**Background**
Families with pets and hard floors want the floor swept and washed daily without carrying a machine about. We need a household robot vacuum and mop that works alone and returns to its station. The station wets, washes and dries whatever wipes the floor, so the robot carries no water. The washing tray will be shaped to this robot. The charging contacts and the dust mouth are fixed.

**Goals**
- Pass under furniture 115 mm above the floor.
- Turn on the spot in a gap 420 mm wide; soft bristles may bend.
- Weigh no more than 5 kg and carry 0.2 kg of dirt.
- Travel at 0.25 m/s or more, and cross 20 mm door sills.
- Pull at least 4,500 Pa, and sweep at least 25 mm beyond its own sides.
- Scrub off dried drips, yet never wet a carpet.
- Run 4.3 hours at the lowest setting; rated power is 45 W.
- Find its way in the dark, avoid cables, socks and stairs, and notice when it touches furniture in front or overhead.
- Let the owner clear hair from brushes and any free-running wheel without tools.

**Constraints**
- Yearly volume: 200,000.
- Station contacts: 20 V, 1 A, about 97 mm apart and 65.5 mm above the floor, at the robot's rear.
- Station dust mouth: 36 mm square, its centre 48 mm above the floor and 37 degrees round from the rear toward the robot's left.
- Use: indoors, among dust, hair and damp.
- Shells that enclose the battery: V-0 plastic.
- Cost: a premium household product, but every piece must earn its place.
- Maker: a household appliance firm with its own moulding shop. Tools must open straight, with side slides only where needed. Assembly is by hand.

# The design

**What the floor asks of the robot**

I budget 4.4 kg. With 0.2 kg of dirt that is 45 N on the floor. Four cases set the sizes:

- **Pushing over carpet:** rolling drag at a tenth of the weight is 4.5 N. The roller adds 0.07 N m / 0.02 m = 3.5 N, so 8 N in all.
- **Crossing a sill:** the whole 45 N can rest on one wheel.
- **Hitting a chair leg at 0.3 m/s:** ½ × 4.6 × 0.3² = 0.21 J.
- **Hair and damp:** these reach every shaft near the floor.

**A round body that can leave a dead end**

A square front reaches corners better. At 362 mm wide, though, its corners would sweep 2 × √(181² + 188²) = 522 mm, and it would be trapped in a 420 mm gap. A round body of the same width sweeps 376 mm, because the wheel axis lies 7 mm behind centre. I choose round and let side brushes reach into the corners.

From front to back stand the caster, battery, roller, drive wheels and bin, with fan and mops at the rear. Dirt goes straight back from the roller into the bin, and the filter stands between bin and fan.

**Seeing in the dark under 115 mm**

Cameras alone would keep the top flat, but they need light under a bed. A lidar sunk below the cover would look into the body. So a turning ranger looks out 82 mm above the floor, over a cover that ends at 76.5 mm, and its turret tops out at 103.5 mm. A pillar at the back shades about 16 degrees and carries the microphones' lead.

The turret slides 1.6 mm rearward and works a switch when low furniture catches it. The lidar cannot see a sock, so a camera with a lamp looks forward from the bumper. Six infrared sensors watch for stairs. The bumper gives 4 mm against two sprung levers, each with its own switch, then lands on the chassis. The light springs take little of the 0.21 J, so that blow on the chassis is to be tested.

**Scrubbing, and keeping carpet dry**

A dragged flat pad rubs only at travel speed, 0.3 m/s. Two discs at 180 rpm rub at 0.047 m × 18.8 rad/s = 0.89 m/s at their mean radius, and turning opposite ways they cancel each other's twist. The pads are 131.4 mm across on 132 mm centres. The 0.6 mm between them leaves a thin unrubbed line for the next pass.

With about 3 N on each pad and wet friction of 0.6, a disc needs 3 × 0.6 × 0.047 = 0.085 N m; the drive is rated at 0.1. A worm and a spur stage give 43:1. At about 52% efficiency the motor delivers 3.6 W of its 8 W.

Lifting pads would suit mixed floors, but they need a lift drive and more than the 4 mm now free above the plates. I leave the lift out. An ultrasonic sensor finds carpet 151 mm ahead of the pads, half a second at full speed, and the robot turns away. In that turn the pads sweep 179 mm round the middle of the wheel axis, but the sensor sits only 125 mm ahead of it. So each clean takes two runs. The station leaves the pads dry for the first, in which the robot sweeps and maps all carpet. It wets them for the second, in which the robot mops with that circle clear of carpet. For carpet the owner pulls off the magnetic plates.

**A wheel arm that is its own gearbox**

A fixed wheel would hang free on a sill. A separate gearbox on a swing arm would need two housings. Here the gearbox is the arm. It pivots on the motor's sleeve and on an 8 mm journal, and drops the wheel 25 mm.

- **Train:** four spur stages give 57:1 over 62 mm. Acetal and nylon gears alternate.
- **Torque:** 8 N shared by two wheels of 33 mm radius is 0.13 N m each, against 0.2 rated. At 0.2 N m, 87 rpm and 85% efficiency the motor gives 2.1 W of its 6 W.
- **Bearings:** the dished wheel puts the tyre's middle 2.8 mm from the nearer 686 bearing. 45 N on one wheel loads that bearing with about 57 N.
- **Spring:** about 24 N at a 23 mm lever gives 9 N at the tyre. The robot's weight holds the arm on its upper stop.

**Moving dirt and air**

| Drive | Reduction | Output | Shaft power of motor used |
|---|---|---|---|
| Roller | 7.4:1 | 0.07 N m, 1,250 rpm | 10 of 16 W |
| Side brush, each | 48:1 | 0.04 N m, 150 rpm | 0.7 of 2 W |
| Lidar | 5.7:1 belt | 0.003 N m, 300 rpm | 0.1 of 0.5 W |

The roller housing floats on trunnions 41 mm behind the roller. Its 4 degrees each way give about 2.9 mm up and down, and a rubber bellows keeps the throat sealed to the bin.

With the bin out, a child's finger could reach the roller through the empty well. So a magnet in the bin's right wall works a Hall switch behind the wall of the well, and without its signal roller and fan stay off. At 6 mm a 1.2 T magnet of this size gives about 33 mT, and the switch needs 10.

The fan's 46 mm wheel runs at 36,000 rpm, 87 m/s at the rim. Air at that speed offers 1.2 × 87² = 9.1 kPa, so 5,000 Pa needs a pressure coefficient of 0.55.

**Processes at 200,000 a year**

This volume pays for moulds throughout. The large shells are PC-ABS, with V-0 grade for chassis, deck and bottom cover. Gearboxes are glass-filled nylon. Most walls carry at least 0.6 degrees of draft where they draw, and slides mainly serve side openings and undercuts.

Headed steel is right for axles and brush shafts, but a headed journal scatters too much for a ball bearing, so the axle's is ground to 6 k5. The worm is turned brass. Its nylon wheel is hobbed, because the teeth slope at 5.7 degrees. Flat seals are die cut.

Motors, fan, bearings, bushes, battery, sensors, camera and ranger are bought.

**Leads, assembly and service**

The main board lies ahead of the bin with sockets round its edge. Wheel leads run in a bow, so that the arm can drop. Deck and bumper leads have loops, so that they plug in before those parts close. The turning ranger gets power by induction and sends data by infrared light down its hollow axis, which leaves no cable to twist.

Caster, side drives, wheel arms, mop drives, fan and rear wall go into the chassis first, then the board, roller module and lidar. Deck and bumper follow, then bin and cover. The battery and bottom cover go on from below, and brushes and mop plates come last.

Two latches free the roller guard. With it off, the roller slides 4.8 mm off its drive and drops out. The caster's roller and the side brushes pull out by hand. With the side brushes off, six screws free the bottom cover and give access to the battery.

**Check against the brief**

The buyer's answers on sills and on emptying the bin hold up the release. What a square sill needs is not in the model that follows.

- **Height:** met, 103.5 mm.
- **Turning gap:** met, 376 mm for the body and 399 mm over the side brushes' nylon arms.
- **Mass:** not yet shown. 4.4 kg is a budget against 5 kg, and the pieces' masses are still to be summed.
- **Dirt, 0.2 kg:** met for grit, of which 0.2 kg at 1.5 kg/l fills 0.13 l. About 0.37 l is free beside the filter, so fluff fills the bin first; I ask the buyer whether emptying it more often will do.
- **Speed:** met, 0.30 m/s.
- **20 mm sill:** missed on a square edge, because the bumper's rim stands 12.2 mm up. Ramped sills are to be tested with the mops on, as these press on the floor when the nose rises. With the caster 20 mm up, the pads' centres would have to sink 14 mm, so the body rests on them and each tyre keeps only about its spring's 9 N, plus what the pull of its drive adds. That grip must first be worked out against the pads' drag. A square sill needs a higher rim and belly, a caster roller well over 20 mm in radius, tyres that hook on its edge and mops that rise far more than their present 3 mm, so I ask the buyer whether ramps will do.
- **Suction:** the blower is rated at 5,000 Pa; leakage is to be tested.
- **Side reach:** met, 31 mm.
- **Scrubbing and dry carpet:** to be tested. The second rests on sensing, not on a lift.
- **4.3 hours:** to be tested. 14.4 V × 5.2 Ah = 75 Wh allows 17 W. The mops alone take about 6 W at their motors' shafts, so a sum of all loads at the lowest setting must come first.
- **45 W:** to be tested as an average. All drives at rated torque together give about 44 W at their shafts before losses, so that state would exceed it. The controller must then slow the fan, which is not shown yet.
- **Darkness, cables, stairs and touch:** sensors are provided; behaviour is to be tested.
- **Hair removal without tools:** met for roller, side brushes and caster.
- **Station contacts and dust mouth:** met in place and size. The contacts lie 0.4 mm below the face of the rear strip, so their touch with the station is to be tested. So is the return to it, for which the rear strip holds a beacon sensor.
- **V-0 shells:** met by chassis, deck and bottom cover.
- **Dust, hair and damp:** felt seals on the side brushes and dust lips at the wheels are provided; life is to be tested.
- **Volume:** the processes suit it. The time for assembly by hand is still to be measured.
- **Cost:** not costed; every piece must be priced before release.

Weak spots remain. The bin lid's snap loop and some small snaps need life tests. The first wheel-gear pin and the roller's gear pin have short seats and rely on their covers; the pressure in those seats at peak torque must be worked out. The side gearbox's bush boss has a moulding knit line under press stress, to be inspected on first parts.

design.py (build123d, millimetres) builds the pieces and their assembly, and ends with product, the parts list, where each made piece names the folder of its shop programs. Its other words: bodies: what moves as one, the first standing still; rolls: how it runs on the floor; cables: drawn only; order: each copy with the way it comes from, and how far; show: about six seconds of the product at work; along: threaded on before the wire is fixed; yearly: how many are made in a year; spec: the ratings, loads, sizes and flows of such a product; tools: tool points with their payload; tolerances: datums, sizes and fits that matter, by piece. Part 1 of 6:

FILE: design.py
"""Robot vacuum and mop. The front is toward -y and the robot's left is +x; bearings round the body count from the front toward the left."""

from functools import cache
from math import acos, atan2, cos, degrees, hypot, pi, radians, sin, sqrt, tan

from build123d import *


ADD, CUT, KEEP = Mode.ADD, Mode.SUBTRACT, Mode.INTERSECT
SIDES = (1, -1)  # left, right


def polar(r, bearing):
    return r * sin(radians(bearing)), -r * cos(radians(bearing))


def step(start, length, angle):
    return start[0] + length * cos(radians(angle)), start[1] + length * sin(radians(angle))


def both(*spots):
    return [(s * x, y) for s in SIDES for x, y in spots]


# Moulding and fastening
DRAFT = 0.6  # least draft of walls, ribs and bosses
WALL, RIB, CASE_WALL, DUCT_WALL = 3, 2.4, 1.8, 1.6
LEAD_IN = 0.3
COVE, CASE_COVE, ROOT, SMALL_ROOT = WALL / 2, CASE_WALL / 2, WALL / 4, 0.5  # inside corners: of thick walls, of thin ones, at ribs and bosses, and where room is short
SHUT_OFF, LEAST_SHUT_OFF = 4, 3.2  # lean of an edge at which a mould's halves shut on each other
GATE_R, BRUSH_GATE_R, GATE_WAY, GATE_DISH = 4.3, 6, (2.6, 0.5), 0.7  # where a gear's pin gate lies; the groove and the dish that clear a gate's vestige
BIG, SMALL, TINY = 2.9, 2.2, 2  # thread-forming screws, the first two ISO 7049
PILOT = {BIG: 2.3, SMALL: 1.75, TINY: 1.6}
CLEAR = {BIG: 3.2, SMALL: 2.5}
BOSS = {BIG: 6.4, SMALL: 5, TINY: 4.4}
HEAD_ROOM = 6.6
PRESS, RUN, BOND = 0.04, 0.04, 0.1  # interference of steel in plastic; play of a shaft in its bush; play of a bonded seat
BUSH_PRESS, MOP_BUSH_PRESS = 0.05, 0.08  # interference of the sintered bushes (outside r6) in their seats; the stepped mandrel that presses them in sizes the bore last
BUSH_BAND, MOP_BUSH_BAND = 0.05, 0.06  # tolerance of those seats, each way
MOULDED_RUN, KNURL_STEP = 0.2, 0.5  # play of a moulded journal; a knurled end is this much thinner, so that it passes its bearings
PIN_D, PIN_PLAY, PIN_PRESS, PIN_Z = 2, 0.1, 0.02, 0.5  # gear pins, ISO 2338, ordered to 0.1 in length; those that are pressed in are captive in blind holes at both ends

# Body
BODY_R, HEIGHT = 181, 103.5
BELLY_Z, BELLY_TOP, BELLY_R, BELLY_END = 10, 12, 171, 30
BELLY_RAMP, SEAM_W, SEAM_DEEP = (6, 1.3), 0.6, 0.3
FLOOR_Z = 16.5
FLOOR_TOP = FLOOR_Z + WALL
FRONT_R, FRONT_WALL, FRONT_TOP, FOOT_BEVEL = 168, 2.5, 68.3, 47  # wall behind the bumper; the long walls stand on a bevel
DECK_TOP, DECK_R = 72, 159
DECK_Z = DECK_TOP - WALL
FLANK_R, FLANK_LEAN, FLANK_Y, FLANK_END = 179, 1, 9, 122.5
REAR_R, REAR_LEAN, REAR_WALL = 174, 3.8, 2.4
COVER_Z, COVER_TOP, COVER_FRONT_R, COVER_REAR_R, COVER_EDGE, COVER_WALL = 72.5, 76.5, 166, 177.6, 3, 3.5
MAGNETS, MAGNET_D, MAGNET_H, MAGNET_Z = both((112, -84), (128, 52)), 6, 3, 70
MAGNET_SLOT = 2  # the cover's bosses stand in slots that aim at the button, and take up the scatter of both mouldings
BUTTON_Y, BUTTON_R, BUTTON_STRAIGHT, BUTTON_DOTS, BUTTON_PLAY = -134.5, 9.4, 5.8, 4, 0.4
DECK_SCREWS, DECK_SEAT_Z = both((99.8, -119.5), (82, -63), (116, 66), (66, 151.5)), 56.5
BELLY_SCREWS, BELLY_SEAT_Z = both((63.5, -131.5), (93, -66), (162, 13)), 14.8
REAR_SCREWS, REAR_SCREW_R, REAR_SEAT_Z = (127, 168, 192, 233), 167, 25
GRILLE_AT, GRILLE_W, GRILLE_Z, GRILLE_SLOTS, GRILLE_PITCH, GRILLE_GAP = 128.5, 30, 29.5, 9, 4.2, 2.2
HATCH_AT, HATCH_W, HATCH_Z = 143, 36, 30
HATCH_PIN_R, HATCH_PIN_Z, HATCH_SWING, HATCH_FOOT = 171.7, 56, 35, (15.5, 170.3)
STRIP_HALF, STRIP_Z = 63, 60
CONTACT_AT, CONTACT_W, CONTACT_H, CONTACT_DEEP, CONTACT_T, CONTACT_Z = 16, 13, 5, 4.5, 0.4, 65.5
DOCK_NOTCH, SPRUE_PIP, BELLY_NOTCHES = (-9, 9, 147, 170), (0, 25.5), ((11, 23), (73, 86))

# Bumper
BUMPER_R, BUMPER_Z, BUMPER_TOP, BUMPER_LEAN, BUMPER_WALL, BUMPER_END, BUMPER_TRAVEL = 180, 18.5, 76, 2.7, 3, 2, 4
FLANGE_Z, RETURN_R, RIM_LIP_R = FRONT_TOP + 0.2, 174, 178.6  # under the bumper's lip; the foot of its end walls; inside the rim's lip
RIM_Z, RIM_IN, RIM_SCREW_R, RIM_SEAT_Z, RIM_RAMP, RIM_SEAMS = 12.2, 172.4, 175.9, 16.5, 1.2, (39, 42.5)
RIM_SCREWS = [s * a for s in SIDES for a in (10, 37, 63.5, 84.5)]
PEGS, PEG_D, TAB_TOP = both((89, -137), (163, -4)), 4, 14.4
BUMPER_SHIFT, BUMPER_STOPS, BUMPER_STOP_TOP = 2.7, (0, 24, -24, 50, -50, 73, -73), 26  # sideways travel, and the ribs that it lands on
BEZEL, BEZEL_PROUD = (-43, 43, 25, 65, 7), 1.1
BEZEL_COLLAR, PANE, VIEW = (-40.5, 40.5, 27, 63, 5), (-38.5, 38.5, 29, 61, 3), (-29.5, 29.5, 32, 56, 2)
LENS_X, LENS_Z, LENS_D, CAMERA_R, CAMERA_FRONT, CAMERA_SCREW_X = 19, 46.5, 15, 165.5, 171.5, 35
WINDOW_Y, WINDOW_Z = -46.5, 48.5
WINDOW = (WINDOW_Y - 23, WINDOW_Y + 23, WINDOW_Z - 9.5, WINDOW_Z + 9.5, 2.5)
IR_SCREW_X, WALL_SENSOR_X, DOCK_SENSOR_R, DOCK_SENSOR_Z = 12, 161.6, 169, 64.5
LEVER_AT, LEVER_Z, LEVER_T, LEVER_POST = (72, -139), 28.5, 4, 6
LEVER_TIP, LEVER_NOSE, LEVER_TAIL, LEVER_SPRING_X, LEVER_SEAT_Y = (21.6, -5.9), 3.9, (-2, 22), 13, 15
BUMP_SWITCH_AT, LEVER_SPRING_D, LEVER_SWING = (79.1, -110), 5, 15
SWITCH_L, SWITCH_H, SWITCH_T, SWITCH_HOLES = 12.8, 6.5, 5.8, 6.5  # 13 x 6 microswitch
LEAF_PIVOT, LEAF_L, LEAF_FREE, LEAF_PRESSED = (-5.4, SWITCH_H), 12.9, 15, 2  # its hinged leaf, and the leaf's angles; it trips at 6 degrees
SWITCH_COM, SWITCH_NO, SWITCH_NC = -5, 0, 5  # its terminals; the common one stands under the leaf's hinge

# Turret and lidar
TURRET_Y, TURRET_HOLE_R, RING_R, RING_TOP, BAND_R, BAND_WALL = -65, 46.5, 43.2, 77.7, 37.3, 1.6
CAP_R, CAP_Z, DISC_R, DISC_T, MIC_R = 41.5, 92.5, 39.7, 1.2, 32
MICS = [polar(MIC_R, a) for a in (0, 120, 240)]
CAP_SCREWS = [polar(24, a) for a in (60, 180, 300)]
RING_SCREWS, RING_BOSS_D = [polar(40.4, a) for a in (80, 200, 320)], 4.4
TURRET_TRAVEL, BAND_TOP, TURRET_FINGER, TURRET_FINGER_D = 1.6, 95, polar(40.4, 160), 3.4  # the turret gives rearward, and works a switch
LEAF_HELD, LEAF_LEVER, TURRET_SPRING_Z, TURRET_SWITCH_Z = 12, 9, 69.3, 63.6
PILLAR, CHANNEL = (-4.8, 4.8, 34.4, 41.4), (-3.5, 3.5, 35.7, 40.2)  # at the back; the microphones' lead runs in it
LIDAR_Z, LIDAR_TOP, LIDAR_SEAT_Z, TABLE_Z, TABLE_TOP, HEAD_R, HEAD_TOP = 63, 65, 66, 74, 76, 33, 88.5
LIDAR_SCREWS = [(30, -18), (-30, -18), (20, 30)]
BELT_SPAN, BELT_ANGLE, BELT_Z, BELT_D, BIG_PULLEY_R, SMALL_PULLEY_R = 53, 143, 67.4, 1.5, 27, 4.75
LIDAR_MOTOR_AT = step((0, 0), BELT_SPAN, BELT_ANGLE)
DRIVER, DRIVER_Z, DRIVER_SCREWS = (-19, 19, -16, 16), 56.2, [(15.5, 12.5), (-15.5, -12.5)]  # the board under the lidar's hub
RANGER_SCREWS, RANGER_EYE_X, RANGER_EYE_Z, COIL_D, SPEED_SENSOR_Y = both((21.5, 0)), 7, 82, 15, -21.5
RANGER_BOSS_Z = 72.2  # the ranger's screw bosses pass over the speed sensor, and end beyond its reach

# Gears: (module, teeth); pinions are shifted out and their wheels in
SHIFT, BACKLASH = 0.3, 0.07
FINE_12, FINE_36, FINE_48 = (0.5, 12), (0.5, 36), (0.5, 48)
COARSE_12, COARSE_13, COARSE_14, COARSE_20 = (0.8, 12), (0.8, 13), (0.8, 14), (0.8, 20)
COARSE_30, COARSE_32, COARSE_36 = (0.8, 30), (0.8, 32), (0.8, 36)


def centres(a, b):
    return a[0] * (a[1] + b[1]) / 2


# Motors: can diameter, can length, boss diameter, boss height, shaft diameter, shaft length, screw spacing, screw size
WHEEL_MOTOR = (24.4, 30.8, 6.4, 1.6, 2, 6.2, 17, 3)
MOP_MOTOR, MOP_FLATS = (24.2, 30.8, 8, 2, 2, 20.5, 0, 0), 18.3
SIDE_MOTOR = (24.4, 18.3, 6.4, 1.6, 2, 6, 17, 2)
LIDAR_MOTOR = (24.4, 12.3, 6, 1.2, 2, 6, 17, 2)
ROLLER_MOTOR = (27.7, 37.8, 10, 2, 2.3, 7, 16, 2.5)
WORM_BORE, PULLEY_BORE = MOP_MOTOR[4] + 0.025, LIDAR_MOTOR[4] + 0.025  # reamed, for retaining compound
BALL_684, BALL_686, BALL_688, BALL_6804 = (4, 9, 4, 5.6), (6, 13, 5, 8.2), (8, 16, 5, 10.6), (20, 32, 7, 23.8)  # bore, outside, width, inner ring
CORNER_6804 = 0.3  # of its rings to ISO 15, and the most that its seats may have

# Drive wheels; an arm is built along x from its pivot, with z outward
AXLE_Y, TYRE_R, TYRE_W, TYRE_X, WHEEL_RIM_R, TREADS = 7, 33, 23, 108, 28, 18
TYRE_STRETCH, TYRE_KEY = 0.7, 0.8
WELL_X0, WELL_X1, WELL_X2, WELL_Y0, WELL_Y1 = 106.7, 133, 151.2, -38, 46
ARM_TRAIN = [(FINE_12, FINE_36), (FINE_12, FINE_36), (COARSE_14, COARSE_32), (COARSE_13, COARSE_36)]  # 57:1
ARM_SHAFTS = [sum(centres(*stage) for stage in ARM_TRAIN[:k]) for k in range(5)]
ARM_L, ARM_TILT, ARM_DROP, ARM_X = ARM_SHAFTS[-1], 8, 25, 133.8
PIVOT_Y, PIVOT_Z = step((AXLE_Y, TYRE_R), ARM_L, 180 - ARM_TILT)
ARM_NOSE_R, ARM_END_R, SLEEVE_L, AXLE_BOSS_L, AXLE_D = 14, 17.6, 21, 14, 6
AXLE_K5, GRIND_STOCK, GRIND_RUN_OUT = (0.001, 0.006), 0.1, 0.4  # the axle's journal is ground to k5 for the inner rings of its 686 bearings
AXLE_JOURNAL_D, AXLE_SHANK_D = AXLE_D + AXLE_K5[1], AXLE_D + 2 * GRIND_STOCK  # as ground; as headed, where the wheel sits
GEAR_Z, GEAR_TOP, BOX_DEEP = 2.1, 13.1, 13.4  # planes in the wheel and roller gearboxes
THIN_FACE, WIDE_FACE, FINAL_FACE, PINION_L = 2.8, 4.5, 6.1, 4.2
PINION_NECK = (8, 1)  # diameter and length: the roller pinion's teeth begin above the motor's screw heads
ARM_SCREWS = [(18, 12), (18, -12), (ARM_L + 18.5, 0)]
SPRING_LEVER, SPRING_X, SPRING_END_Y, SPRING_D, PEG_R = 23, 143, 22, 8, 1.5
SPRING_WIRE, SPRING_POST = 1.1, 4.2
PEG_ROOT_D, PEG_GROOVE, PEG_LIP, LUG_T = 5, 1.4, 1.2, 3  # the spring's hook lies between the peg's thick root and a lip
JOURNAL_D, SADDLE_X, SADDLE_R, CAP_END_X = 8, (111, 114.8), 13.87, 133  # the arm swings on its outer journal and on the end of its sleeve
PRONG_FRONT, PRONG_REAR = 6.4, 8.6  # the journal's fork, from the pivot; its rear prong bears the spring's pull
HOOD_Y, HOOD_Z, HOOD_WALL, ENCODER_X = -40, 56, 1.8, 98.2
DRUM_R = TYRE_R + TYRE_STRETCH + 1  # inside the hood; the tyre grows as it is stretched on to its rim
HOOD_SCREWS = [(122, -75, 42), (141, 38, 26), (119, 53, 26)]  # x, y, seat
LIFT_SWITCH_AT, LUG_HALF = (130.5, -35.5), 4

# Caster
CASTER_Y, CASTER_WELL_R, FORK_R, TRAIL, CASTER_R, CASTER_W = -135, 25.5, 23.7, 8, 14, 22
CASTER_ROOF, BUSH, CLIP_Z, CASTER_PIN_D = 39, (5, 9, 8), 48.7, 3  # the side brushes run in the same bush
FORK_END, PIN_END_D, FINGER_T, FINGER_TOP, FINGER_BARB = 15, 2.4, 1.5, 21, 0.45
SHAFT_D = BUSH[0] - RUN

# Side brushes; a gearbox is built with its train along -x
BRUSH_AT, BRUSH_REACH, BRUSH_ARM_R, BRUSH_HUB_R, BRUSH_ARM_Z, BRUSH_TURN = (123, -90), 89, 43, 15, 5.5, 3
HUB_CAP_D, HUB_CAP_T, HUB_CAP_SUNK = 10, 1, 0.4
SIDE_TRAIN = [(FINE_12, FINE_48), (FINE_12, FINE_48), (FINE_12, FINE_36)]  # 48:1
SIDE_SECOND_X = -centres(*SIDE_TRAIN[2])
SIDE_FIRST_X = SIDE_SECOND_X - centres(*SIDE_TRAIN[1])
SIDE_END_R, SIDE_R, SIDE_SEAT_Z, SIDE_DOWEL = 11.7, 14.7, 30.4, 5
SIDE_TURN, SIDE_LID_Z, SIDE_SCREWS = 20, 32.4, [(-14, 18.6), (-14, -18.6)]
SIDE_GEAR_Z, SIDE_STEP, SIDE_GEAR_L, SIDE_BUSH_Z, SIDE_HEX = 21.6, 3.4, 6, 13.5, 4.3

# Roller
ROLLER_Y, ROLLER_R, ROLLER_X, ROLLER_L = -27, 20, -5, 160
ROLLER_BAY, GUARD_X, GUARD_MOUTH, GUARD_WIRES = (-101, 101, -56, 19), -6, 84, (-35, 23)
LATCH_X, LATCH_Y, LATCH_RECESS, LATCH_TRAVEL = 54, 5.5, (-19.2, 19.2, -7.2, 7.2, 3), 3
HOOK_X, HOOK_T, HOOK_L, HOOK_GRIP, HOOK_WEDGE, LATCH_SCREW_X, LATCH_SPRING_X = 17.8, 2, 2.6, 1.5, 15, 7.2, (-16.6, -5)
CLAWS_X, CLAW_W, CLAW_T, CLAW_Y, GUARD_SWING = (-72, 0, 66), 8, 1.5, -54, 25  # the guard's front edge hooks on bars of the frame
HEX_L, ROLLER_SLIDE = 5.1, 4.8  # with the guard off, the roller slides this far off its drive and drops out
TRUNNION_Y, FRAME_Z, FRAME_T, FLOAT, TUNNEL_R, TUNNEL_END = 14, 14.25, 2, 4, 21.2, -93.5
CORE_D, CORE_BORE, SLEEVE_R, FIN_TWIST, ROLLER_HEX = 26, 22, 14.5, 50, 6.8
ROLLER_TRAIN = [(COARSE_12, COARSE_32), (COARSE_13, COARSE_36)]  # 7.4:1
ROLLER_IDLER_X = centres(*ROLLER_TRAIN[1])
ROLLER_MOTOR_X = ROLLER_IDLER_X + centres(*ROLLER_TRAIN[0])
ROLLER_BOX_X, ROLLER_BOX_TILT = 80.5, 42
ROLLER_BOX_SCREWS = [(ROLLER_Y + s * 24.5, FRAME_Z) for s in SIDES]  # y, z
THROAT, THROAT_END = (-29, 29, 24, 40, 3), 12
POCKET_X, POCKET_STEP, POCKET_ROOF, MOTOR_ROOF = 96.8, 23, 47.5, 63.5

# Mops; a gearbox is built round its output, with the worm behind it
MOP_AT, PAD_R, PAD_T, TAPE_T, PAD_HOLE_R, PLATE_R, PLATE_BOSS_R = (66, 99), 65.7, 5, 1, 20, 62, 17
PLATE_Z = PAD_T + TAPE_T
MOP_IDLER_Y, WORM_D, WORM_L, WORM_Z, WORM_THIN = centres(COARSE_14, COARSE_30), 8, 14, 34, 0.04  # 43:1
WORM_Y = MOP_IDLER_Y + (COARSE_20[0] * COARSE_20[1] + WORM_D) / 2
WORM_LEAD, WORM_SLOPE, WORM_BUSH = pi * COARSE_20[0], degrees(atan2(COARSE_20[0], WORM_D)), (2, 5, 3)
MOP_FACE_X, MOP_LID_TOP, MOP_BUSH, MOP_HUB_Z, MOP_HUB_TOP = -11.5, 41.2, (14, 17, 4), 17.3, 42
MOP_SCREWS = [(-20, WORM_Y - 17.6), (-20, WORM_Y + 17.6), (-18.2, -5), (0, WORM_Y + 10.8)]
SOCKET_HEX, STEM_HEX, STEM_TOP, SOCKET_Z, MOP_SPRING_Z, MOP_SPRING_L, MOP_FLOAT = 9.8, 6.6, 22, 13, 27, 13, (-1, 3)
KEEPER_D, KEEPER_L = 4, 8

# Bin and air path
BIN, BIN_TOP, BIN_WALL, BIN_WELL = (-95, 97.5, 22.2, 79.9, 2.6), 65.3, 2, (-100.5, 100.5, 21.2, 81.4)
BIN_LEAN, SEAL_GAP, SEAT_T = 5, 2, 2.4  # its back is a wedge, so that the gaskets there meet their seats only in the last 12 of the way in
FILTER, FILTER_DEEP, FILTER_SEAT = (-55, 55, 24, 62.5, 2), 14, (-58, 58, 21.5, 75)  # these and the port lie on that back
PORT_X, PORT_TOP, PORT_SUNK, PORT_SEAT = 59.5, 53, 9.5, 3.2
PORT, FLAP, PORT_MOUTH = (66.5, 91.5, 23.5, 45.5, 2), (63.8, 92.7, 22.5, 46.5), (63.3, 93.2, 22, 47)
LID_Z, LID_PIVOT, KNUCKLE_Y, LID_RIBS_Y = 66.6, (BIN[0] - 2.5, BIN_TOP), 17, (30, 60)
CATCH_Z, CATCH_HALF, CATCH_OUT, LOOP_T, LOOP_SWING, FLAP_SWING, PORT_SWING = 53, 4, 1.4, 1.4, 6, 70, 40
HANDLE_Y, HANDLE_Z, HANDLE_X, HANDLE_L, HANDLE_T, HANDLE_BAR = 51, 71.2, 88, 28, 3.4, 11
BIN_GATE, HOOD_GATE, EMPTY_GATE = (0, HANDLE_Y), (WELL_X1 - 6, AXLE_Y), polar(168, HATCH_AT)
BIN_MAGNET_Y, BIN_MAGNET_Z, BIN_SWITCH_X = 54, 60.5, BIN_WELL[0] - WALL + 0.4  # the magnet in the bin's right wall, and the face of the Hall switch outside the well
BIN_INLET, INLET_FLAP, INLET_FLAP_ROOT, BIN_RIBS_X, BIN_CHAMFER = (-28, 28, 25, 39, 3), (-30, 30, 23, 45), 41, 70, 2
FLANGE_Y, FLANGE_HALF, FLANGE_TOP = (19.4, 20.8), 39, 47.5  # the bellows' flange, which stands in a groove of the chassis
FAN_Y, FAN_R, FAN_Z, FAN_TOP, FAN_CAN_R, FAN_EYE_R, FAN_SCREW_Y, FAN_SEAT_Z = 117, 29, 47, 59, 11, 12, 135, 22.5
SNOUT, SNOUT_X, SILENCER_X = (90, 114), 36, 78
INLET_Z, INLET_HALF, CHIMNEY_Z, EXHAUST_Z, DUCT_SEAT_Z = 60.6, 50, 44, 49, 62
PLENUM_X, PLENUM_Z = 119.5, 30.8
INLET_SCREWS, EXHAUST_SCREWS, EMPTY_SCREWS = both((22, 145)), [(56, 118.5), (122, 88)], [(114.5, 90), (77, 141.5)]
EMPTY_ROOF, EMPTY_SEAT_Z = 45.5, 25

# Electrics
BAY, BAY_ROOF, PACK = (-67.5, 67.5, -98, -58.7), 50.5, (133.5, 37.1)
BOARD_Z, BOARD_T = 57, 1.6
BOARD_EDGE = [(50, -152), (86, -129.5), (86, -109), (95, -109), (95, -78), (42, -78), (42, -104)]
BOARD_OUTLINE = BOARD_EDGE + [(-x, y) for x, y in BOARD_EDGE[::-1]]
DECK_PROPS = [*both((38, -99.5), (46, -59)), (-20, -12), (40, -27)]  # they carry the deck round the turret
BOARD_SCREWS = both((17, -146), (60, -95))
PROCESSOR_AT, PROCESSOR, POWER_AT, POWER_THROW, TACT_H, TACT_TRAVEL = (-42, -124), (24, 24, 2.4), (62, -104), 2.5, 5, 0.3
CLIFFS = [(161.3, 17, 10.4, 180), (161.3, 80.5, 10.4, 0), (165.5, 114, 15, 180)]  # radius, bearing, height, turn
CLIFF, CLIFF_EAR_X, CLIFF_EAR_Z = (-13, 13, -3.5, 3.5, 1), 16.5, 14
SONAR_AT, SONAR_D, SPEAKER_AT, SPEAKER_D = (-41, -118), 14, (-106, 103), 28


# ---------------------------------------------------------------- features


def rect(x0, x1, y0, y1, r=0):
    if r:
        return [(x0 + r, y0 + r, r), (x1 - r, y0 + r, r), (x1 - r, y1 - r, r), (x0 + r, y1 - r, r)]
    return [(x0, y0), (x1, y0), (x1, y1), (x0, y1)]


def inset(box, by):
    return rect(box[0] + by, box[1] - by, box[2] + by, box[3] - by)


def hexagon(flats):
    return [step((0, 0), flats / sqrt(3), 60 * k) for k in range(6)]


def mirrored(shape, side):
    return shape if side > 0 else [(-p[0], *p[1:]) for p in reversed(shape)]


def outline(shape, grow=0):
    """A face through corners (x, y), or wrapped round circles (x, y, r), listed anticlockwise."""
    around = list(zip(shape[-1:] + shape[:-1], shape, shape[1:] + shape[:1]))
    if len(shape[0]) == 2:
        corners = []
        for a, b, c in around:
            before, after = (Vector(q[1] - p[1], p[0] - q[0]).normalized() for p, q in ((a, b), (b, c)))
            corners.append(Vector(b) + (before + after) * (grow / (1 + before.dot(after))))
        return Face(Wire.make_polygon(corners))
    if len(shape) == 1:
        return Face(Wire(Edge.make_circle(shape[0][2] + grow, Plane(shape[0][:2]))))
    edges = []
    for a, b, c in around:
        before, after = (degrees(atan2(q[1] - p[1], q[0] - p[0]) - acos((p[2] - q[2]) / hypot(q[0] - p[0], q[1] - p[1])))
                         for p, q in ((a, b), (b, c)))
        arc = [step(b, b[2] + grow, before + k * ((after - before) % 360) / 2) for k in range(3)]
        edges += [Edge.make_three_point_arc(*arc), Edge.make_line(arc[2], step(c, c[2] + grow, after))]
    return Face(Wire(edges))


def prism(shapes, z0, z1, mode=ADD, draft=DRAFT, grow=0, on=Plane.XY, blend=0):
    """Extrudes one outline, or several, from z0 to z1; the draft narrows it toward z1, and blend rounds its edges there and its corners."""
    solids = []
    for shape in shapes if isinstance(shapes[0], list) else [shapes]:
        flipped = z1 < z0
        face = outline(mirrored(shape, -1 if flipped else 1), grow)
        solid = extrude(face, abs(z1 - z0), dir=(0, 0, 1), taper=draft, mode=Mode.PRIVATE).solid()
        if blend:
            _, *upright, far = solid.edges().group_by(Axis.Z, tol_digits=2)
            solid = solid.fillet(blend, far + upright[0] if len(shape[0]) == 2 else far)
        solids.append(on.location * Pos(0, 0, z0) * Rot(0, 180 * flipped, 0) * solid)
    add(solids, mode=mode)


def turned(profile, spots=((0, 0),), mode=ADD, on=Plane.XY, seam=90):
    """Revolves a profile of (r, z) or (r, z, corner radius) about z at each spot."""
    with BuildSketch(Plane.XZ) as section:
        with BuildLine():
            Polyline([p[:2] for p in profile], close=True)
        make_face()
        for r, z, *corner in profile:
            if corner:
                fillet(section.vertices().sort_by_distance((r, z, 0))[0], corner[0])
    solid = revolve(section.sketch, Axis.Z, mode=Mode.PRIVATE).solid()
    add([on.location * Pos(x, y) * Rot(0, 0, seam) * solid for x, y in spots], mode=mode)


def post(d, z0, z1, spots=((0, 0),), mode=ADD, draft=DRAFT, on=Plane.XY):
    """A round boss or core, d across at z0."""
    turned([(0, z0), (d / 2, z0), (d / 2 - abs(z1 - z0) * tan(radians(draft)), z1), (0, z1)], spots, mode, on)


def hole(d, z0, z1, spots=((0, 0),), on=Plane.XY):
    post(d, z0, z1, spots, CUT, 0, on)


def seat(d, mouth, end, spots=((0, 0),), on=Plane.XY, land=5):
    """A bore with a lead-in at its mouth; a wide, deep one has draft down to a straight land."""
    way, drafted = 1 if end > mouth else -1, abs(end - mouth) - land
    wide = d / 2 + drafted * tan(radians(2 * DRAFT))
    entry = [(wide + LEAD_IN, mouth), (wide, mouth + way * LEAD_IN),
             (d / 2, end - way * land)] if d > 3 and drafted > 1.5 else [(d / 2 + LEAD_IN, mouth), (d / 2, mouth + way * LEAD_IN)]
    turned([(0, mouth), *entry, (d / 2, end), (0, end)], spots, CUT, on)


def ring(inner, outer, z0, z1, spots=((0, 0),), mode=ADD, draft=DRAFT, on=Plane.XY):
    """A round wall between two radii at z0."""
    lean = abs(z1 - z0) * tan(radians(draft))
    turned([(inner, z0), (outer, z0), (outer - lean, z1), (inner + lean, z1)], spots, mode, on)


def inside_corners(builder):
    """The edges along which two faces meet in a sharp inside corner."""
    beside, corners = {}, ShapeList()
    for face in builder.faces():
        for edge in face.edges():
            beside.setdefault(edge, []).append(face)
    for edge, faces in beside.items():
        if len(faces) == 2:
            a, b = (face.normal_at(edge @ 0.5) for face in faces)
            if a.get_angle(b) > 45 and a.cross(b).dot(edge % 0.5) < 0:
                corners.append(edge)
    return corners


def cove(builder, radius, *levels, longer=0):
    """Rounds the inside corners that lie at these heights; with no height, those that are not level."""
    def level(edge):
        heights = {round((edge @ u).Z, 2) for u in (0, 0.5, 1)}
        return heights.pop() if len(heights) == 1 else None

    fillet([edge for edge in inside_corners(builder) if edge.length > longer and level(edge) in ([round(z, 2) for z in levels] or [None])], radius)


def gate_dish(z, way, spots):
    """A dish in the face opposite a neighbour's sprue, so that its vestige stands free."""
    post(10, z, z + way * GATE_DISH, spots, CUT, 60)


def gate_way(r, z, way, spots):
    """A groove in the face beside a gear, so that the vestige of its gate rubs on nothing."""
    ring(r - GATE_WAY[0] / 2, r + GATE_WAY[0] / 2, z, z + way * GATE_WAY[1], spots, CUT, 30)


def pads(spots, r):
    return [[(x, y, r)] for x, y, *_ in spots]


def ear(root, tip, r):
    return [(*root[:2], r), (*tip[:2], r)]


def slot(at, aim, length, d):
    """A slot round a spot, with its ends' centres this far apart on the line to aim."""
    return ear(*[step(at, s * length / 2, degrees(atan2(aim[1] - at[1], aim[0] - at[0]))) for s in SIDES], d / 2)


def slotted_seat(d, length, mouth, end, spots, aim):
    """Seats that are close across the line to aim, and take up the scatter of two mouldings along it."""
    slots = [slot(at, aim, length, d) for at in spots]
    prism(slots, mouth, end, CUT, 0)
    prism(slots, mouth, mouth + (LEAD_IN if end > mouth else -LEAD_IN), CUT, 45, LEAD_IN)


def ribs(lines, z0, z1):
    """Straight ribs, each from one point to another."""
    prism([[step(end, RIB / 2, degrees(atan2(b[1] - a[1], b[0] - a[0])) + turn) for end, turn in ((a, 90), (a, -90), (b, -90), (b, 90))]
           for a, b in lines], z0, z1)


def paired(*lines):
    return [[(s * x, y) for x, y in line] for s in SIDES for line in lines]


def radial(bearing):
    """An upright plane that faces out at this bearing: x along the wall, y up, z the radius."""
    return Plane(Rot(0, 0, bearing) * Plane.XZ.location)


def bin_face(y, lean):
    """A wall of the bin that stands at y on its rim: x across, y the height, z toward the front."""
    return Plane(Pos(0, y, BIN_TOP) * Rot(90 - lean, 0, 0) * Pos(0, -BIN_TOP))


BIN_BACK, BIN_FRONT = bin_face(BIN[3], BIN_LEAN), bin_face(BIN[2] + BIN_WALL, -DRAFT)
PORT_FACE = BIN_BACK.offset(PORT_SUNK)


def bumper_r(z):
    return BUMPER_R - (z - BUMPER_Z) * tan(radians(BUMPER_LEAN))


def rear_r(z):
    return REAR_R + (z - FLOOR_TOP) * tan(radians(REAR_LEAN))


def skin(radius, inner, outer, mode=KEEP):
    """The layer between two offsets from the bumper's or the rear wall's face."""
    turned([(radius(0) + inner, 0), (radius(0) + outer, 0), (radius(90) + outer, 90), (radius(90) + inner, 90)], mode=mode, seam=0)


def teeth(gear, z0, z1, shift=None, backlash=BACKLASH, helix=0):
    """Extrudes involute teeth of 20 degrees; the first stands on +x, in the middle of the face. A helix is right-handed."""
    module, count = gear
    shift = (SHIFT if count < 17 else -SHIFT) if shift is None else shift
    pitch, pressure = module * count / 2, radians(20)
    base, root, tip = pitch * cos(pressure), pitch + module * (shift - 1.2), pitch + module * (shift + 0.85)
    half = (module * (pi / 2 + 2 * shift * tan(pressure)) - backlash) / (2 * pitch) + tan(pressure) - pressure
    start = max(base, root)
    flank = [(r, degrees(half - tan(acos(base / r)) + acos(base / r))) for r in (start, (start + tip) / 2, tip)]
    edges = []
    for k in range(count):
        rise, fall, onward = ([step((0, 0), r, 360 * n / count + s * a) for r, a in flank] for n, s in ((k, -1), (k, 1), (k + 1, -1)))
        gap = [step((0, 0), root, 360 * n / count + s * flank[0][1]) for n, s in ((k, 1), (k + 1, -1))] if root < base - 0.02 else []
        floor = [fall[0], *gap, onward[0]]
        edges += [Edge.make_three_point_arc(*rise), Edge.make_line(rise[2], fall[2]), Edge.make_three_point_arc(*fall[::-1])]
        edges += [Edge.make_line(p, q) for p, q in zip(floor, floor[1:])]
    section, twist = Pos(0, 0, z0) * Face(Wire(edges)), degrees((z1 - z0) * tan(radians(helix)) / pitch)
    if helix:
        add(Solid.extrude_linear_with_rotation(Rot(0, 0, -twist / 2) * section, (0, 0, z0), (0, 0, z1 - z0), twist))
    else:
        extrude(section, z1 - z0, dir=(0, 0, 1))


# ---------------------------------------------------------------- shells

BUTTON = ear((0, BUTTON_Y - BUTTON_STRAIGHT / 2), (0, BUTTON_Y + BUTTON_STRAIGHT / 2), BUTTON_R)
HATCH = rect(-HATCH_W / 2, HATCH_W / 2, HATCH_Z, HATCH_Z + HATCH_W, 2)
GRILLE_X = REAR_R * sin(radians(GRILLE_AT - HATCH_AT))  # beside the hatch, as one slide forms both
GRILLE = [rect(GRILLE_X - GRILLE_W / 2, GRILLE_X + GRILLE_W / 2, z, z + GRILLE_GAP)
          for z in (GRILLE_Z + k * GRILLE_PITCH for k in range(GRILLE_SLOTS))]
STRIP = [(-STRIP_HALF + 2, STRIP_Z + 2, 2), (STRIP_HALF - 2, STRIP_Z + 2, 2), (STRIP_HALF - 1.4, 80, 2), (-STRIP_HALF + 1.4, 80, 2)]
TURRET, RING_SEAT_Z, BUTTON_Z = [(0, TURRET_Y)], DECK_Z - 0.2, DECK_Z - BUTTON_PLAY - 1.2


SWITCH_PEG, SWITCH_SCREW = both((SWITCH_HOLES / 2, 1.6))
LEAF_TOUCH = step(step(TURRET_FINGER, TURRET_FINGER_D / 2 + 0.6, 90 + LEAF_HELD), LEAF_LEVER, LEAF_HELD)

TURRET_SWITCH = Pos(LEAF_TOUCH[0], TURRET_Y + LEAF_TOUCH[1], TURRET_SWITCH_Z) * Rot(0, 0, 180) * Pos(-LEAF_PIVOT[0], -LEAF_PIVOT[1])
TONGUE_Y, LEVER_SPRING = TURRET_Y + RING_R, (LEVER_SPRING_D, 0.5, LEVER_SEAT_Y - 2)
TROUGH, TROUGH_Z = (-2.8, 2.8, TONGUE_Y - 3, TONGUE_Y + LEVER_SPRING[2] + 0.04), TURRET_SPRING_Z - LEVER_SPRING_D / 2 - 0.1


def spot(place, x=0, y=0):
    at = (place * Pos(x, y)).position
    return at.X, at.Y


def at_turret(spots):
    return [(x, y + TURRET_Y) for x, y in spots]


def cover_plan(inset):
    with BuildSketch() as plan:
        Circle(COVER_REAR_R - inset)
        Polygon((-200, FLANK_Y + 10 + inset), (-150, FLANK_Y - 13 + inset), (150, FLANK_Y - 13 + inset), (200, FLANK_Y + 10 + inset), (200, 200),
                (-200, 200), align=None, mode=KEEP)
        Circle(COVER_FRONT_R - inset)
        steps = [v for v in plan.vertices() if v.Y > 1]
        fillet([v for v in steps if abs(v.X) > COVER_FRONT_R + 2], 4.5 - inset)
        fillet([v for v in steps if abs(v.X) < COVER_FRONT_R + 2], 4 + inset)
    return plan.sketch


def make_top_cover():
    under = COVER_TOP - COVER_WALL
    with BuildPart() as cover:
        extrude(Pos(0, 0, COVER_Z) * cover_plan(0), COVER_TOP - COVER_Z)
        fillet(cover.edges().group_by(Axis.Z)[-1], COVER_EDGE)
        extrude(Pos(0, 0, COVER_Z) * cover_plan(2), under - COVER_Z, mode=CUT)
        ring(151, 152.4, under, DECK_TOP)  # rests on the deck
        prism(rect(-HANDLE_X - 9, HANDLE_X + 9, HANDLE_Y - HANDLE_L - 3, HANDLE_Y + 6, 4), under, under + 0.7, CUT, 45)  # clears the bin's handle
        post(MAGNET_D + 3, under, MAGNET_Z, MAGNETS)
        seat(MAGNET_D + 0.05, MAGNET_Z, under, MAGNETS)
        turned([(0, under), (TURRET_HOLE_R, under), (TURRET_HOLE_R, COVER_TOP - 0.5), (TURRET_HOLE_R + 0.5, COVER_TOP), (0, COVER_TOP)], TURRET, CUT)
        prism(BUTTON, under, COVER_TOP, CUT, 0, 0.3)
    return cover.part


def make_button():
    flange, top, stem = DECK_Z - BUTTON_PLAY, COVER_TOP + 0.1, BOARD_Z + BOARD_T + TACT_H
    with BuildPart() as button:
        prism(BUTTON, flange, top)
        fillet(button.edges().group_by(Axis.Z)[-1], 0.6)
        prism(BUTTON, BUTTON_Z, flange, draft=0, grow=1.5)  # captive under the deck, with play so that it never holds the switch down
        prism(BUTTON, BUTTON_Z, top - 1.6, CUT, grow=-1.4, blend=ROOT)
        post(3, top - 1.6, stem, [(0, BUTTON_Y)])
        hole(1.6, top - 0.5, top, [(0, BUTTON_Y + k * BUTTON_DOTS) for k in (-1, 0, 1)])
    return button.part


def make_deck():
    top_r = FLANK_R - (DECK_TOP - FLOOR_Z) * tan(radians(FLANK_LEAN))
    zone = [(140, FLANK_Y), (FLANK_R - 4.5, FLANK_Y), (200, FLANK_Y + 22), polar(210, FLANK_END), polar(150, FLANK_END)]
    with BuildPart() as deck:
        for side in SIDES:
            with BuildPart():  # flank, with a return at each end
                turned([(FRONT_R + 1.2, FLOOR_Z), (FLANK_R, FLOOR_Z, 0.8), (top_r, DECK_TOP), (DECK_R - 2, DECK_TOP), (DECK_R - 2, DECK_Z),
                        (FRONT_R + 0.6, DECK_Z)])
                prism(mirrored(zone, side), DECK_TOP, FLOOR_Z, KEEP)
                with BuildPart(mode=CUT):
                    post(2 * (FLANK_R - WALL), FLOOR_Z, DECK_Z, draft=FLANK_LEAN)
                    prism(mirrored(zone, side), FLOOR_Z, DECK_Z, KEEP, grow=-WALL)
                with BuildPart(mode=CUT):  # the rear return stands on the chassis
                    post(2 * (FLANK_R - WALL) + 0.2, FLOOR_Z, FLOOR_TOP, draft=0)
                    prism(rect(-200, 200, 60, 200), FLOOR_Z, FLOOR_TOP, KEEP, 0)
        with BuildSketch(Plane.XY.offset(DECK_Z)):
            Circle(rear_r(DECK_Z) - REAR_WALL - 0.2)
            with Locations((0, FLANK_Y + WALL)):
                Rectangle(400, 200, align=(Align.CENTER, Align.MIN), mode=KEEP)
            Circle(DECK_R)
        extrude(amount=WALL)
        ribs(paired(((104, 76), (152, 76)), ((138, 42), (138, 82)), ((36, 151.5), (58, 151.5))), DECK_Z, DECK_Z - 8)
        ribs([((-44, y), (end, y)) for y, end in ((104, -134), (118, -120), (132, -105))]
             + [((x, 86), (x, end)) for x, end in ((-54, 146), (-80, 146), (-108, 128))], DECK_Z, DECK_Z - 8)
        post(BOSS[SMALL], DECK_Z, DUCT_SEAT_Z, INLET_SCREWS + EXHAUST_SCREWS)
        seat(PILOT[SMALL], DUCT_SEAT_Z, DECK_Z, INLET_SCREWS + EXHAUST_SCREWS)
        slots = [slot(at, (0, BUTTON_Y), MAGNET_SLOT, MAGNET_D + 3.4) for at in MAGNETS]
        prism(slots, DECK_Z, MAGNET_Z - MAGNET_H - 1.5, grow=0.8)
        post(BOSS[BIG], DECK_Z, DECK_SEAT_Z, [at for at in DECK_SCREWS if at[1] > -100])
        cove(deck, COVE, longer=20)
        cove(deck, ROOT, DECK_Z, longer=4)
        post(BOSS[BIG], DECK_Z, DECK_SEAT_Z, [at for at in DECK_SCREWS if at[1] < -100])  # flush with the edge
        seat(PILOT[BIG], DECK_SEAT_Z, DECK_Z, DECK_SCREWS)
        prism(slots, MAGNET_Z, DECK_TOP, CUT, -10)
        seat(MAGNET_D + 0.05, MAGNET_Z, MAGNET_Z - MAGNET_H, MAGNETS)
        prism(rect(*BIN_WELL, 2), DECK_Z, DECK_TOP, CUT, 0)
        prism(rect(FILTER_SEAT[0], FILTER_SEAT[1], BIN[3], BIN_WELL[3] + 1), DECK_Z, DECK_TOP, CUT, -20)  # lets the filter's gasket by
        hole(2 * (BAND_R - BAND_WALL - 0.5), DECK_Z, DECK_TOP, TURRET)
        # The turret's slots, the trough of its spring, the way of its lead and the seat of its switch
        play = 0.1
        prism([ear((x, y + play), (x, y + TURRET_TRAVEL - play), RING_BOSS_D / 2 + play) for x, y in at_turret(RING_SCREWS)]
              + [ear((x, y), (x, y + TURRET_TRAVEL), TURRET_FINGER_D / 2 + 0.5) for x, y in at_turret([TURRET_FINGER])], DECK_Z, DECK_TOP, CUT, 0)
        prism(rect(TROUGH[0] - 1.8, TROUGH[1] + 1.8, TONGUE_Y + TURRET_TRAVEL + 0.6, TROUGH[3] + 2), DECK_Z, TURRET_SPRING_Z - 4.4)
        prism(rect(*TROUGH), DECK_TOP, TROUGH_Z, CUT)
        prism(rect(CHANNEL[0] - 0.5, CHANNEL[1] + 0.5, TURRET_Y + 30, TURRET_Y + CHANNEL[3] + TURRET_TRAVEL), DECK_Z, DECK_TOP, CUT, 0)
        peg, screw, under = [spot(TURRET_SWITCH, *SWITCH_PEG)], [spot(TURRET_SWITCH, *SWITCH_SCREW)], TURRET_SWITCH_Z + SWITCH_T / 2
        post(BOSS[TINY], DECK_Z, under, peg + screw)
        post(TINY - 0.05, under, under - 3, peg, draft=0)
        seat(PILOT[TINY], under, under + 4.8, screw)
        hole(14, DECK_Z, DECK_Z + 1, at_turret([LIDAR_MOTOR_AT]))  # clears the pulley
        over_drum = TYRE_R + DRUM_R + HOOD_WALL + 0.2
        prism([mirrored(rect(WELL_X0 - 3, WELL_X1 + 3, AXLE_Y - 9, AXLE_Y + 9, 2), s) for s in SIDES], DECK_Z, over_drum, CUT, 45)  # clears the wheel hoods
        gate_dish(over_drum, 1, both(HOOD_GATE))
        gate_dish(DECK_Z, 1, [EMPTY_GATE])
        prism(BUTTON, DECK_Z, DECK_TOP, CUT, 0, 0.25)
        prism(rect(POWER_AT[0] - 6, POWER_AT[0] + 6, POWER_AT[1] - 3, POWER_AT[1] + 3, 1), DECK_Z, DECK_TOP, CUT, 0)
    return deck.part


REAR_LUG, REAR_LUG_TOP = (-3.8, 3.8, -REAR_R + REAR_WALL + 0.1, -REAR_SCREW_R + 3.8), REAR_SEAT_Z + WALL


def make_rear_wall():
    edge = FLANK_END + 0.15
    zone = [(0, 0), polar(260, edge), (0, 320), polar(260, -edge)]
    with BuildPart() as wall:
        turned([(REAR_R - REAR_WALL, FLOOR_TOP), (REAR_R, FLOOR_TOP), (rear_r(DECK_TOP), DECK_TOP),
                (rear_r(DECK_TOP) - REAR_WALL, DECK_TOP)], seam=270)
        prism(zone, FLOOR_TOP, DECK_TOP, KEEP, grow=0.55)
        for bearing in REAR_SCREWS:  # lugs
            frame = Plane(Rot(0, 0, bearing))
            prism(rect(-4.6, 4.6, -REAR_R + 1, REAR_LUG[2] + 0.1), REAR_LUG_TOP, FLOOR_TOP, draft=0, on=frame)
            prism(rect(*REAR_LUG[:2], -REAR_R + 1, REAR_LUG[3], 1), REAR_SEAT_Z, REAR_LUG_TOP, draft=0, on=frame)
        hole(CLEAR[BIG], REAR_SEAT_Z, REAR_LUG_TOP, [polar(REAR_SCREW_R, a) for a in REAR_SCREWS])
        ledge = rect(HATCH_W / 2 + 0.6, HATCH_W / 2 + 3, -HATCH_PIN_R - 1.6, -HATCH_PIN_R + 1.1)
        with BuildPart():  # ledges for the hatch pins
            prism([mirrored(ledge, s) for s in SIDES], FLOOR_TOP, HATCH_PIN_Z - 1.1, on=Plane(Rot(0, 0, HATCH_AT)), grow=0.4)
            skin(rear_r, -8, -1)
        prism(GRILLE, 160, 185, CUT, 0, on=radial(HATCH_AT))
        prism(HATCH, 165, 185, CUT, 0, on=radial(HATCH_AT))
        prism(STRIP, 155, 185, CUT, 0, on=radial(180))
    return wall.part


HATCH_BEVEL = [(-182, HATCH_Z + HATCH_W - 4.8), (-170, HATCH_Z + HATCH_W + 2), (-182, HATCH_Z + HATCH_W + 2)]  # swings clear of the wall


def make_hatch():
    half, top = HATCH_W / 2 - 0.3, HATCH_Z + HATCH_W
    with BuildPart() as hatch:
        prism(HATCH, 165, 185, draft=0, grow=-0.3, on=Plane.XZ)
        skin(rear_r, -1.8, 0)
        prism(HATCH_BEVEL, -20, 20, CUT, 0, on=Plane.YZ)
        # Hinge pins, feet that close on ribs of the chassis, and a lip that closes against the wall
        foot_x, foot_r = HATCH_FOOT
        prism([mirrored(rect(foot_x - 1, foot_x + 1, HATCH_Z + 1.2, HATCH_Z + 3.2), s) for s in SIDES], foot_r + 2.8, foot_r, on=Plane.XZ)
        prism([mirrored(rect(half - 2.6, half, HATCH_PIN_Z - 1.6, HATCH_PIN_Z + 1.6), s) for s in SIDES], HATCH_PIN_R + 2.6,
              HATCH_PIN_R - 1.4, on=Plane.XZ)
        for s in SIDES:
            post(2, s * (half - 1), s * (half + 3), [(-HATCH_PIN_R, HATCH_PIN_Z)], draft=0, on=Plane.YZ)
        with BuildPart():
            prism(rect(-6, 6, top - 4, top - 0.3), 177, 170, draft=0, on=Plane.XZ)
            skin(rear_r, -REAR_WALL - 0.4, -1.4)
        with BuildPart():
            prism(rect(-6, 6, top - 4, top + 0.7), 177, 170, draft=0, on=Plane.XZ)
            skin(rear_r, -REAR_WALL - 1.2, -REAR_WALL - 0.05)
    return hatch.part


def contact_place(side):
    return Rot(0, 0, 180 - side * CONTACT_AT) * Pos(0, -rear_r(CONTACT_Z) + 0.4, CONTACT_Z) * Rot(-90, 0, 0)


def make_rear_strip():
    contact_x = (rear_r(CONTACT_Z) - 2.2) * sin(radians(CONTACT_AT))
    with BuildPart() as strip:
        prism(STRIP, 155, 185, draft=0, grow=-0.1, on=radial(180))
        skin(rear_r, -REAR_WALL, 0)
        prism(rect(-70, 70, 150, 190), DECK_TOP, 90, CUT, 0)
        with BuildPart():  # bonding flange
            prism(rect(-STRIP_HALF - 2, STRIP_HALF + 2, STRIP_Z - 2, STRIP_Z + 1.5), 155, 185, draft=0, on=radial(180))
            skin(rear_r, -REAR_WALL - 1.2, -REAR_WALL)
        post(BOSS[SMALL], 175.5, DOCK_SENSOR_R, both((IR_SCREW_X, DOCK_SENSOR_Z)), on=radial(180))
        seat(PILOT[SMALL], DOCK_SENSOR_R, 175, both((IR_SCREW_X, DOCK_SENSOR_Z)), radial(180))
        opening = rect(contact_x - 7, contact_x + 7, CONTACT_Z - CONTACT_H / 2 - 0.02, CONTACT_Z + CONTACT_H / 2 + 0.02)
        prism([mirrored(opening, s) for s in SIDES], 155, 185, CUT, 0, on=radial(180))
    return strip.part


def make_charging_contact():
    with BuildPart() as contact:
        with BuildSketch(Plane.YZ):
            with Locations((0, CONTACT_DEEP)):
                RectangleRounded(CONTACT_H, 2 * CONTACT_DEEP, 2 * CONTACT_T)
                RectangleRounded(CONTACT_H - 2 * CONTACT_T, 2 * (CONTACT_DEEP - CONTACT_T), CONTACT_T, mode=CUT)
            Rectangle(2 * CONTACT_H, 2 * CONTACT_DEEP, mode=KEEP)
        extrude(amount=CONTACT_W / 2, both=True)
    return contact.part


def leaning(r, z0, z1, angle=SHUT_OFF):
    """An edge of a profile that leans in from r at z0."""
    return [(r, z0), (r - abs(z1 - z0) * tan(radians(angle)), z1)]


RETURN_EDGE, RIM_LIP_EDGE = leaning(RETURN_R, BUMPER_Z, FLANGE_Z, LEAST_SHUT_OFF), leaning(RIM_LIP_R, BUMPER_Z, TAB_TOP)


def make_bumper():
    lean = tan(radians(BUMPER_LEAN))
    with BuildPart() as bumper:
        turned([RETURN_EDGE[0], (BUMPER_R, BUMPER_Z), (bumper_r(BUMPER_TOP), BUMPER_TOP, 1.3), (174, BUMPER_TOP, 1.2), (172, 71.4, 4),
                (163.5, 70.6), (163.5, FLANGE_Z), RETURN_EDGE[1]])
        prism(rect(-200, 200, -200, BUMPER_END), BUMPER_Z, 80, KEEP)
        with BuildPart(mode=CUT):
            turned([(170, BUMPER_Z), (BUMPER_R - BUMPER_WALL, BUMPER_Z), (bumper_r(72) - BUMPER_WALL, 72), (172.5, FLANGE_Z + 0.3), (170, FLANGE_Z)])
            prism(rect(-200, 200, -200, BUMPER_END - BUMPER_WALL), BUMPER_Z, 80, KEEP)
        for s in SIDES:  # the ends curl in
            with BuildSketch(Plane.XY.offset(BUMPER_Z)) as corner:
                with Locations((s * (BUMPER_R - 1), BUMPER_END - 1)):
                    Rectangle(4.6, 4.6)
                with Locations((s * (BUMPER_R - 3.4), BUMPER_END - 3.4)):
                    Circle(3.5, mode=CUT)
            extrude(corner.sketch, 60, dir=(-s * lean, -tan(radians(DRAFT)), 1), mode=CUT)
        with BuildPart():  # ribs that take the rim's screws
            post(4.2, BUMPER_Z, 72.3, [polar(RIM_SCREW_R, a) for a in RIM_SCREWS], draft=-DRAFT)
            skin(bumper_r, -12, -1)
        seat(PILOT[SMALL], BUMPER_Z, BUMPER_Z + 6, [polar(RIM_SCREW_R, a) for a in RIM_SCREWS])
        prism(rect(*BEZEL_COLLAR), 182, 166, CUT, grow=0.15, on=Plane.XZ)
        for start in (150, -185):
            prism(rect(*WINDOW), start, start + 35, CUT, 0, 0.1, Plane.YZ)
    return bumper.part


def make_bumper_rim():
    screws = [polar(RIM_SCREW_R, a) for a in RIM_SCREWS]
    fan = ((0, 0.15), (-BUMPER_SHIFT, BUMPER_SHIFT), (0, BUMPER_TRAVEL + 0.2), (BUMPER_SHIFT, BUMPER_SHIFT))
    slots = [[(x + aside, y - ahead, PEG_D / 2 + 0.2) for aside, ahead in fan] for x, y in PEGS]
    with BuildPart() as rim:
        turned([(RIM_IN, RIM_Z), (RIM_IN + 1.5, RIM_Z), (BODY_R - 0.3, RIM_Z + RIM_RAMP, 0.6), (BODY_R, BUMPER_Z - 0.8), (BUMPER_R + 0.1, BUMPER_Z),
                *RIM_LIP_EDGE, (RIM_IN, TAB_TOP)])
        prism([outline_on(Rot(0, 0, s * bearing), rect(-SEAM_W / 2, SEAM_W / 2, -177, -RIM_IN + 1)) for s in SIDES for bearing in RIM_SEAMS], RIM_Z,
              RIM_Z + 2 * SEAM_DEEP, CUT, 0)
        prism(rect(-200, 200, -200, BUMPER_END + 0.5), BUMPER_Z, RIM_Z, KEEP)
        post(7.2, TAB_TOP, BUMPER_Z, screws)
        post(4.7, RIM_Z, RIM_SEAT_Z, screws, CUT)
        hole(CLEAR[SMALL], RIM_SEAT_Z, BUMPER_Z, screws)
        with BuildPart():  # guide tabs; their fan-shaped slots let a side hit work one switch, and centre the bumper again
            prism([ear((x, y - BUMPER_TRAVEL / 2), (x * 1.2, (y - BUMPER_TRAVEL / 2) * 1.2), 6.2) for x, y in PEGS], RIM_Z, TAB_TOP, draft=0)
            prism(slots, RIM_Z, TAB_TOP, draft=0, grow=2.4)
            post(2 * RIM_IN + 2, RIM_Z, TAB_TOP, mode=KEEP, draft=0)
            prism(slots, RIM_Z, TAB_TOP, CUT, 0)
    return rim.part


def make_bezel():
    screws = both((CAMERA_SCREW_X, LENS_Z))
    with BuildPart() as bezel:
        prism(rect(*BEZEL), 165, 185, draft=0, on=Plane.XZ)
        skin(bumper_r, 0, BEZEL_PROUD)
        with BuildPart():
            prism(rect(*BEZEL_COLLAR), 182, 166, on=Plane.XZ)
            skin(bumper_r, -3.3, 0.5)
        with BuildPart(mode=CUT):
            prism(rect(*PANE), 182, 166, on=Plane.XZ)
            skin(bumper_r, -1.8, 3)
        prism(rect(*VIEW), 165, 185, CUT, 0, on=Plane.XZ)
        post(BOSS[SMALL], 172.6, CAMERA_R, screws, on=Plane.XZ)
        seat(PILOT[SMALL], CAMERA_R, 171.6, screws, Plane.XZ)
    return bezel.part


PANE_HALF = PANE[1] - 0.3  # leaves room for the vestige of its gate


def make_pane():
    with BuildPart() as pane:
        prism(rect(-PANE_HALF, PANE_HALF, *PANE[2:]), 165, 185, draft=0, grow=-0.2, on=Plane.XZ)
        skin(bumper_r, -1.8, -0.6)
    return pane.part


def make_left_window():
    screws = [(WINDOW_Y + s * IR_SCREW_X, WINDOW_Z) for s in SIDES]
    with BuildPart() as window:
        prism(rect(*WINDOW), 158, 185, grow=0.1, on=Plane.YZ)
        skin(bumper_r, -BUMPER_WALL - 0.5, 0)
        with BuildPart():  # bonding flange
            prism(rect(*WINDOW), 158, 185, grow=1.6, on=Plane.YZ)
            skin(bumper_r, -BUMPER_WALL - 1.1, -BUMPER_WALL)
        with BuildPart(mode=CUT):
            prism(rect(*WINDOW), 156, 185, grow=-1.4, on=Plane.YZ)
            skin(bumper_r, -8, -2)
        with BuildPart():  # bosses for the wall sensor
            post(BOSS[SMALL], 177, WALL_SENSOR_X, screws, on=Plane.YZ)
            skin(bumper_r, -20, -1)
        seat(PILOT[SMALL], WALL_SENSOR_X, WALL_SENSOR_X + 6, screws, Plane.YZ)
    return window.part


def make_right_window():
    return mirror(make_left_window(), Plane.YZ)


def make_turret_ring():
    inner = BAND_R + 0.2
    with BuildPart() as base:
        turned([(inner, DECK_TOP + 1, SMALL_ROOT), (inner + 1.6, DECK_TOP + 1), (inner + 1.7, RING_TOP - 1.6), (RING_R - 1.6, RING_TOP - 1.6),
                (RING_R - 1.5, DECK_TOP), (RING_R, DECK_TOP), (RING_R - 0.1, RING_TOP - 0.6, 0.8), (inner + 0.1, RING_TOP)])
        # Three bosses slide in the deck, a finger works the switch, and a tongue takes the spring under its cover
        post(RING_BOSS_D + 0.1, RING_TOP - 1.5, RING_SEAT_Z, RING_SCREWS)
        post(PILOT[SMALL] + 0.07, RING_SEAT_Z, RING_TOP - 1.8, RING_SCREWS, CUT)
        seat(PILOT[SMALL], RING_SEAT_Z, RING_SEAT_Z + 1, RING_SCREWS)
        post(TURRET_FINGER_D + 0.26, RING_TOP - 1.5, TURRET_SWITCH_Z - 2, [TURRET_FINGER])
        prism(rect(-2.4, 2.4, RING_R - 1.5, RING_R + 0.03), DECK_TOP + 0.1, TURRET_SPRING_Z - LEVER_SPRING_D / 2 + 0.2)
        prism(rect(-3.4, 3.4, RING_R - 1, RING_R + LEVER_SPRING[2] - 2), DECK_TOP, DECK_TOP + 0.8, draft=0)
        prism(inset(PILLAR, -0.15), DECK_TOP, RING_TOP, CUT, -DRAFT)
    return base.part

def make_turret_band():
    inner, lean = BAND_R - BAND_WALL, (BAND_TOP - DECK_TOP) * tan(radians(DRAFT))
    with BuildPart() as band:
        turned([(inner, DECK_TOP), (RING_R - 1.8, DECK_TOP), (RING_R - 1.8, DECK_TOP + 1), (BAND_R, DECK_TOP + 1, SMALL_ROOT), (BAND_R - lean, BAND_TOP),
                (0, BAND_TOP), (0, BAND_TOP - BAND_WALL), (inner - lean, BAND_TOP - BAND_WALL, ROOT)])  # its roof stands up inside the cap
        prism([ear((x, y), (x * 1.1, y * 1.1), RING_BOSS_D / 2 + 0.15) for x, y in [*RING_SCREWS, TURRET_FINGER]], DECK_TOP, DECK_TOP + 1, CUT, 0)
        hole(CLEAR[SMALL], BAND_TOP - BAND_WALL, BAND_TOP, CAP_SCREWS)
        prism(rect(*PILLAR), DECK_TOP, CAP_Z - 0.1)
        prism(rect(*PILLAR[:3], inner + 0.4), BAND_TOP - 1, DECK_TOP, grow=0.24)
        prism(rect(*CHANNEL, ROOT), BAND_TOP, DECK_TOP, CUT, grow=0.1)
    return band.part


def make_turret_cap():
    recess, under, board = HEIGHT - DISC_T, HEIGHT - DISC_T - 1.8, BAND_TOP + 1
    with BuildPart() as cap:
        turned([(CAP_R - 2, CAP_Z), (CAP_R, CAP_Z), (CAP_R - 0.2, HEIGHT, 0.8), (DISC_R + 0.2, HEIGHT), (DISC_R + 0.15, recess), (0, recess),
                (0, under), (CAP_R - 2.2, under)])
        post(BOSS[SMALL], under, board, CAP_SCREWS)
        seat(PILOT[SMALL], board, under + 0.5, CAP_SCREWS)
        post(4.4, under, board + 1.2, MICS)  # sound tubes
        cove(cap, CASE_COVE, under)
        post(1.9, recess, board, MICS, CUT)
        post(13, under, under - GATE_DISH, draft=60)
        gate_dish(recess, -1, [(0, 0)])
    return cap.part


def make_turret_disc():
    with BuildPart() as disc:
        turned([(0, HEIGHT - DISC_T), (DISC_R, HEIGHT - DISC_T), (DISC_R, HEIGHT - 0.3), (DISC_R - 0.3, HEIGHT), (0, HEIGHT)])
        ring(MIC_R - 1, MIC_R + 1, HEIGHT, HEIGHT - 0.2, mode=CUT)
        hole(1.4, HEIGHT - DISC_T, HEIGHT, MICS)
    return disc.part


# ---------------------------------------------------------------- chassis


def side_box(side):
    return Pos(side * BRUSH_AT[0], BRUSH_AT[1]) * Rot(0, 0, 90 - side * (90 - SIDE_TURN))


def mop_box(side):
    return Pos(side * MOP_AT[0], MOP_AT[1])


def flipped(side):
    """Turns a piece that is symmetric about its middle plane over for the right side."""
    return Rot(0, 90 - 90 * side, 0)
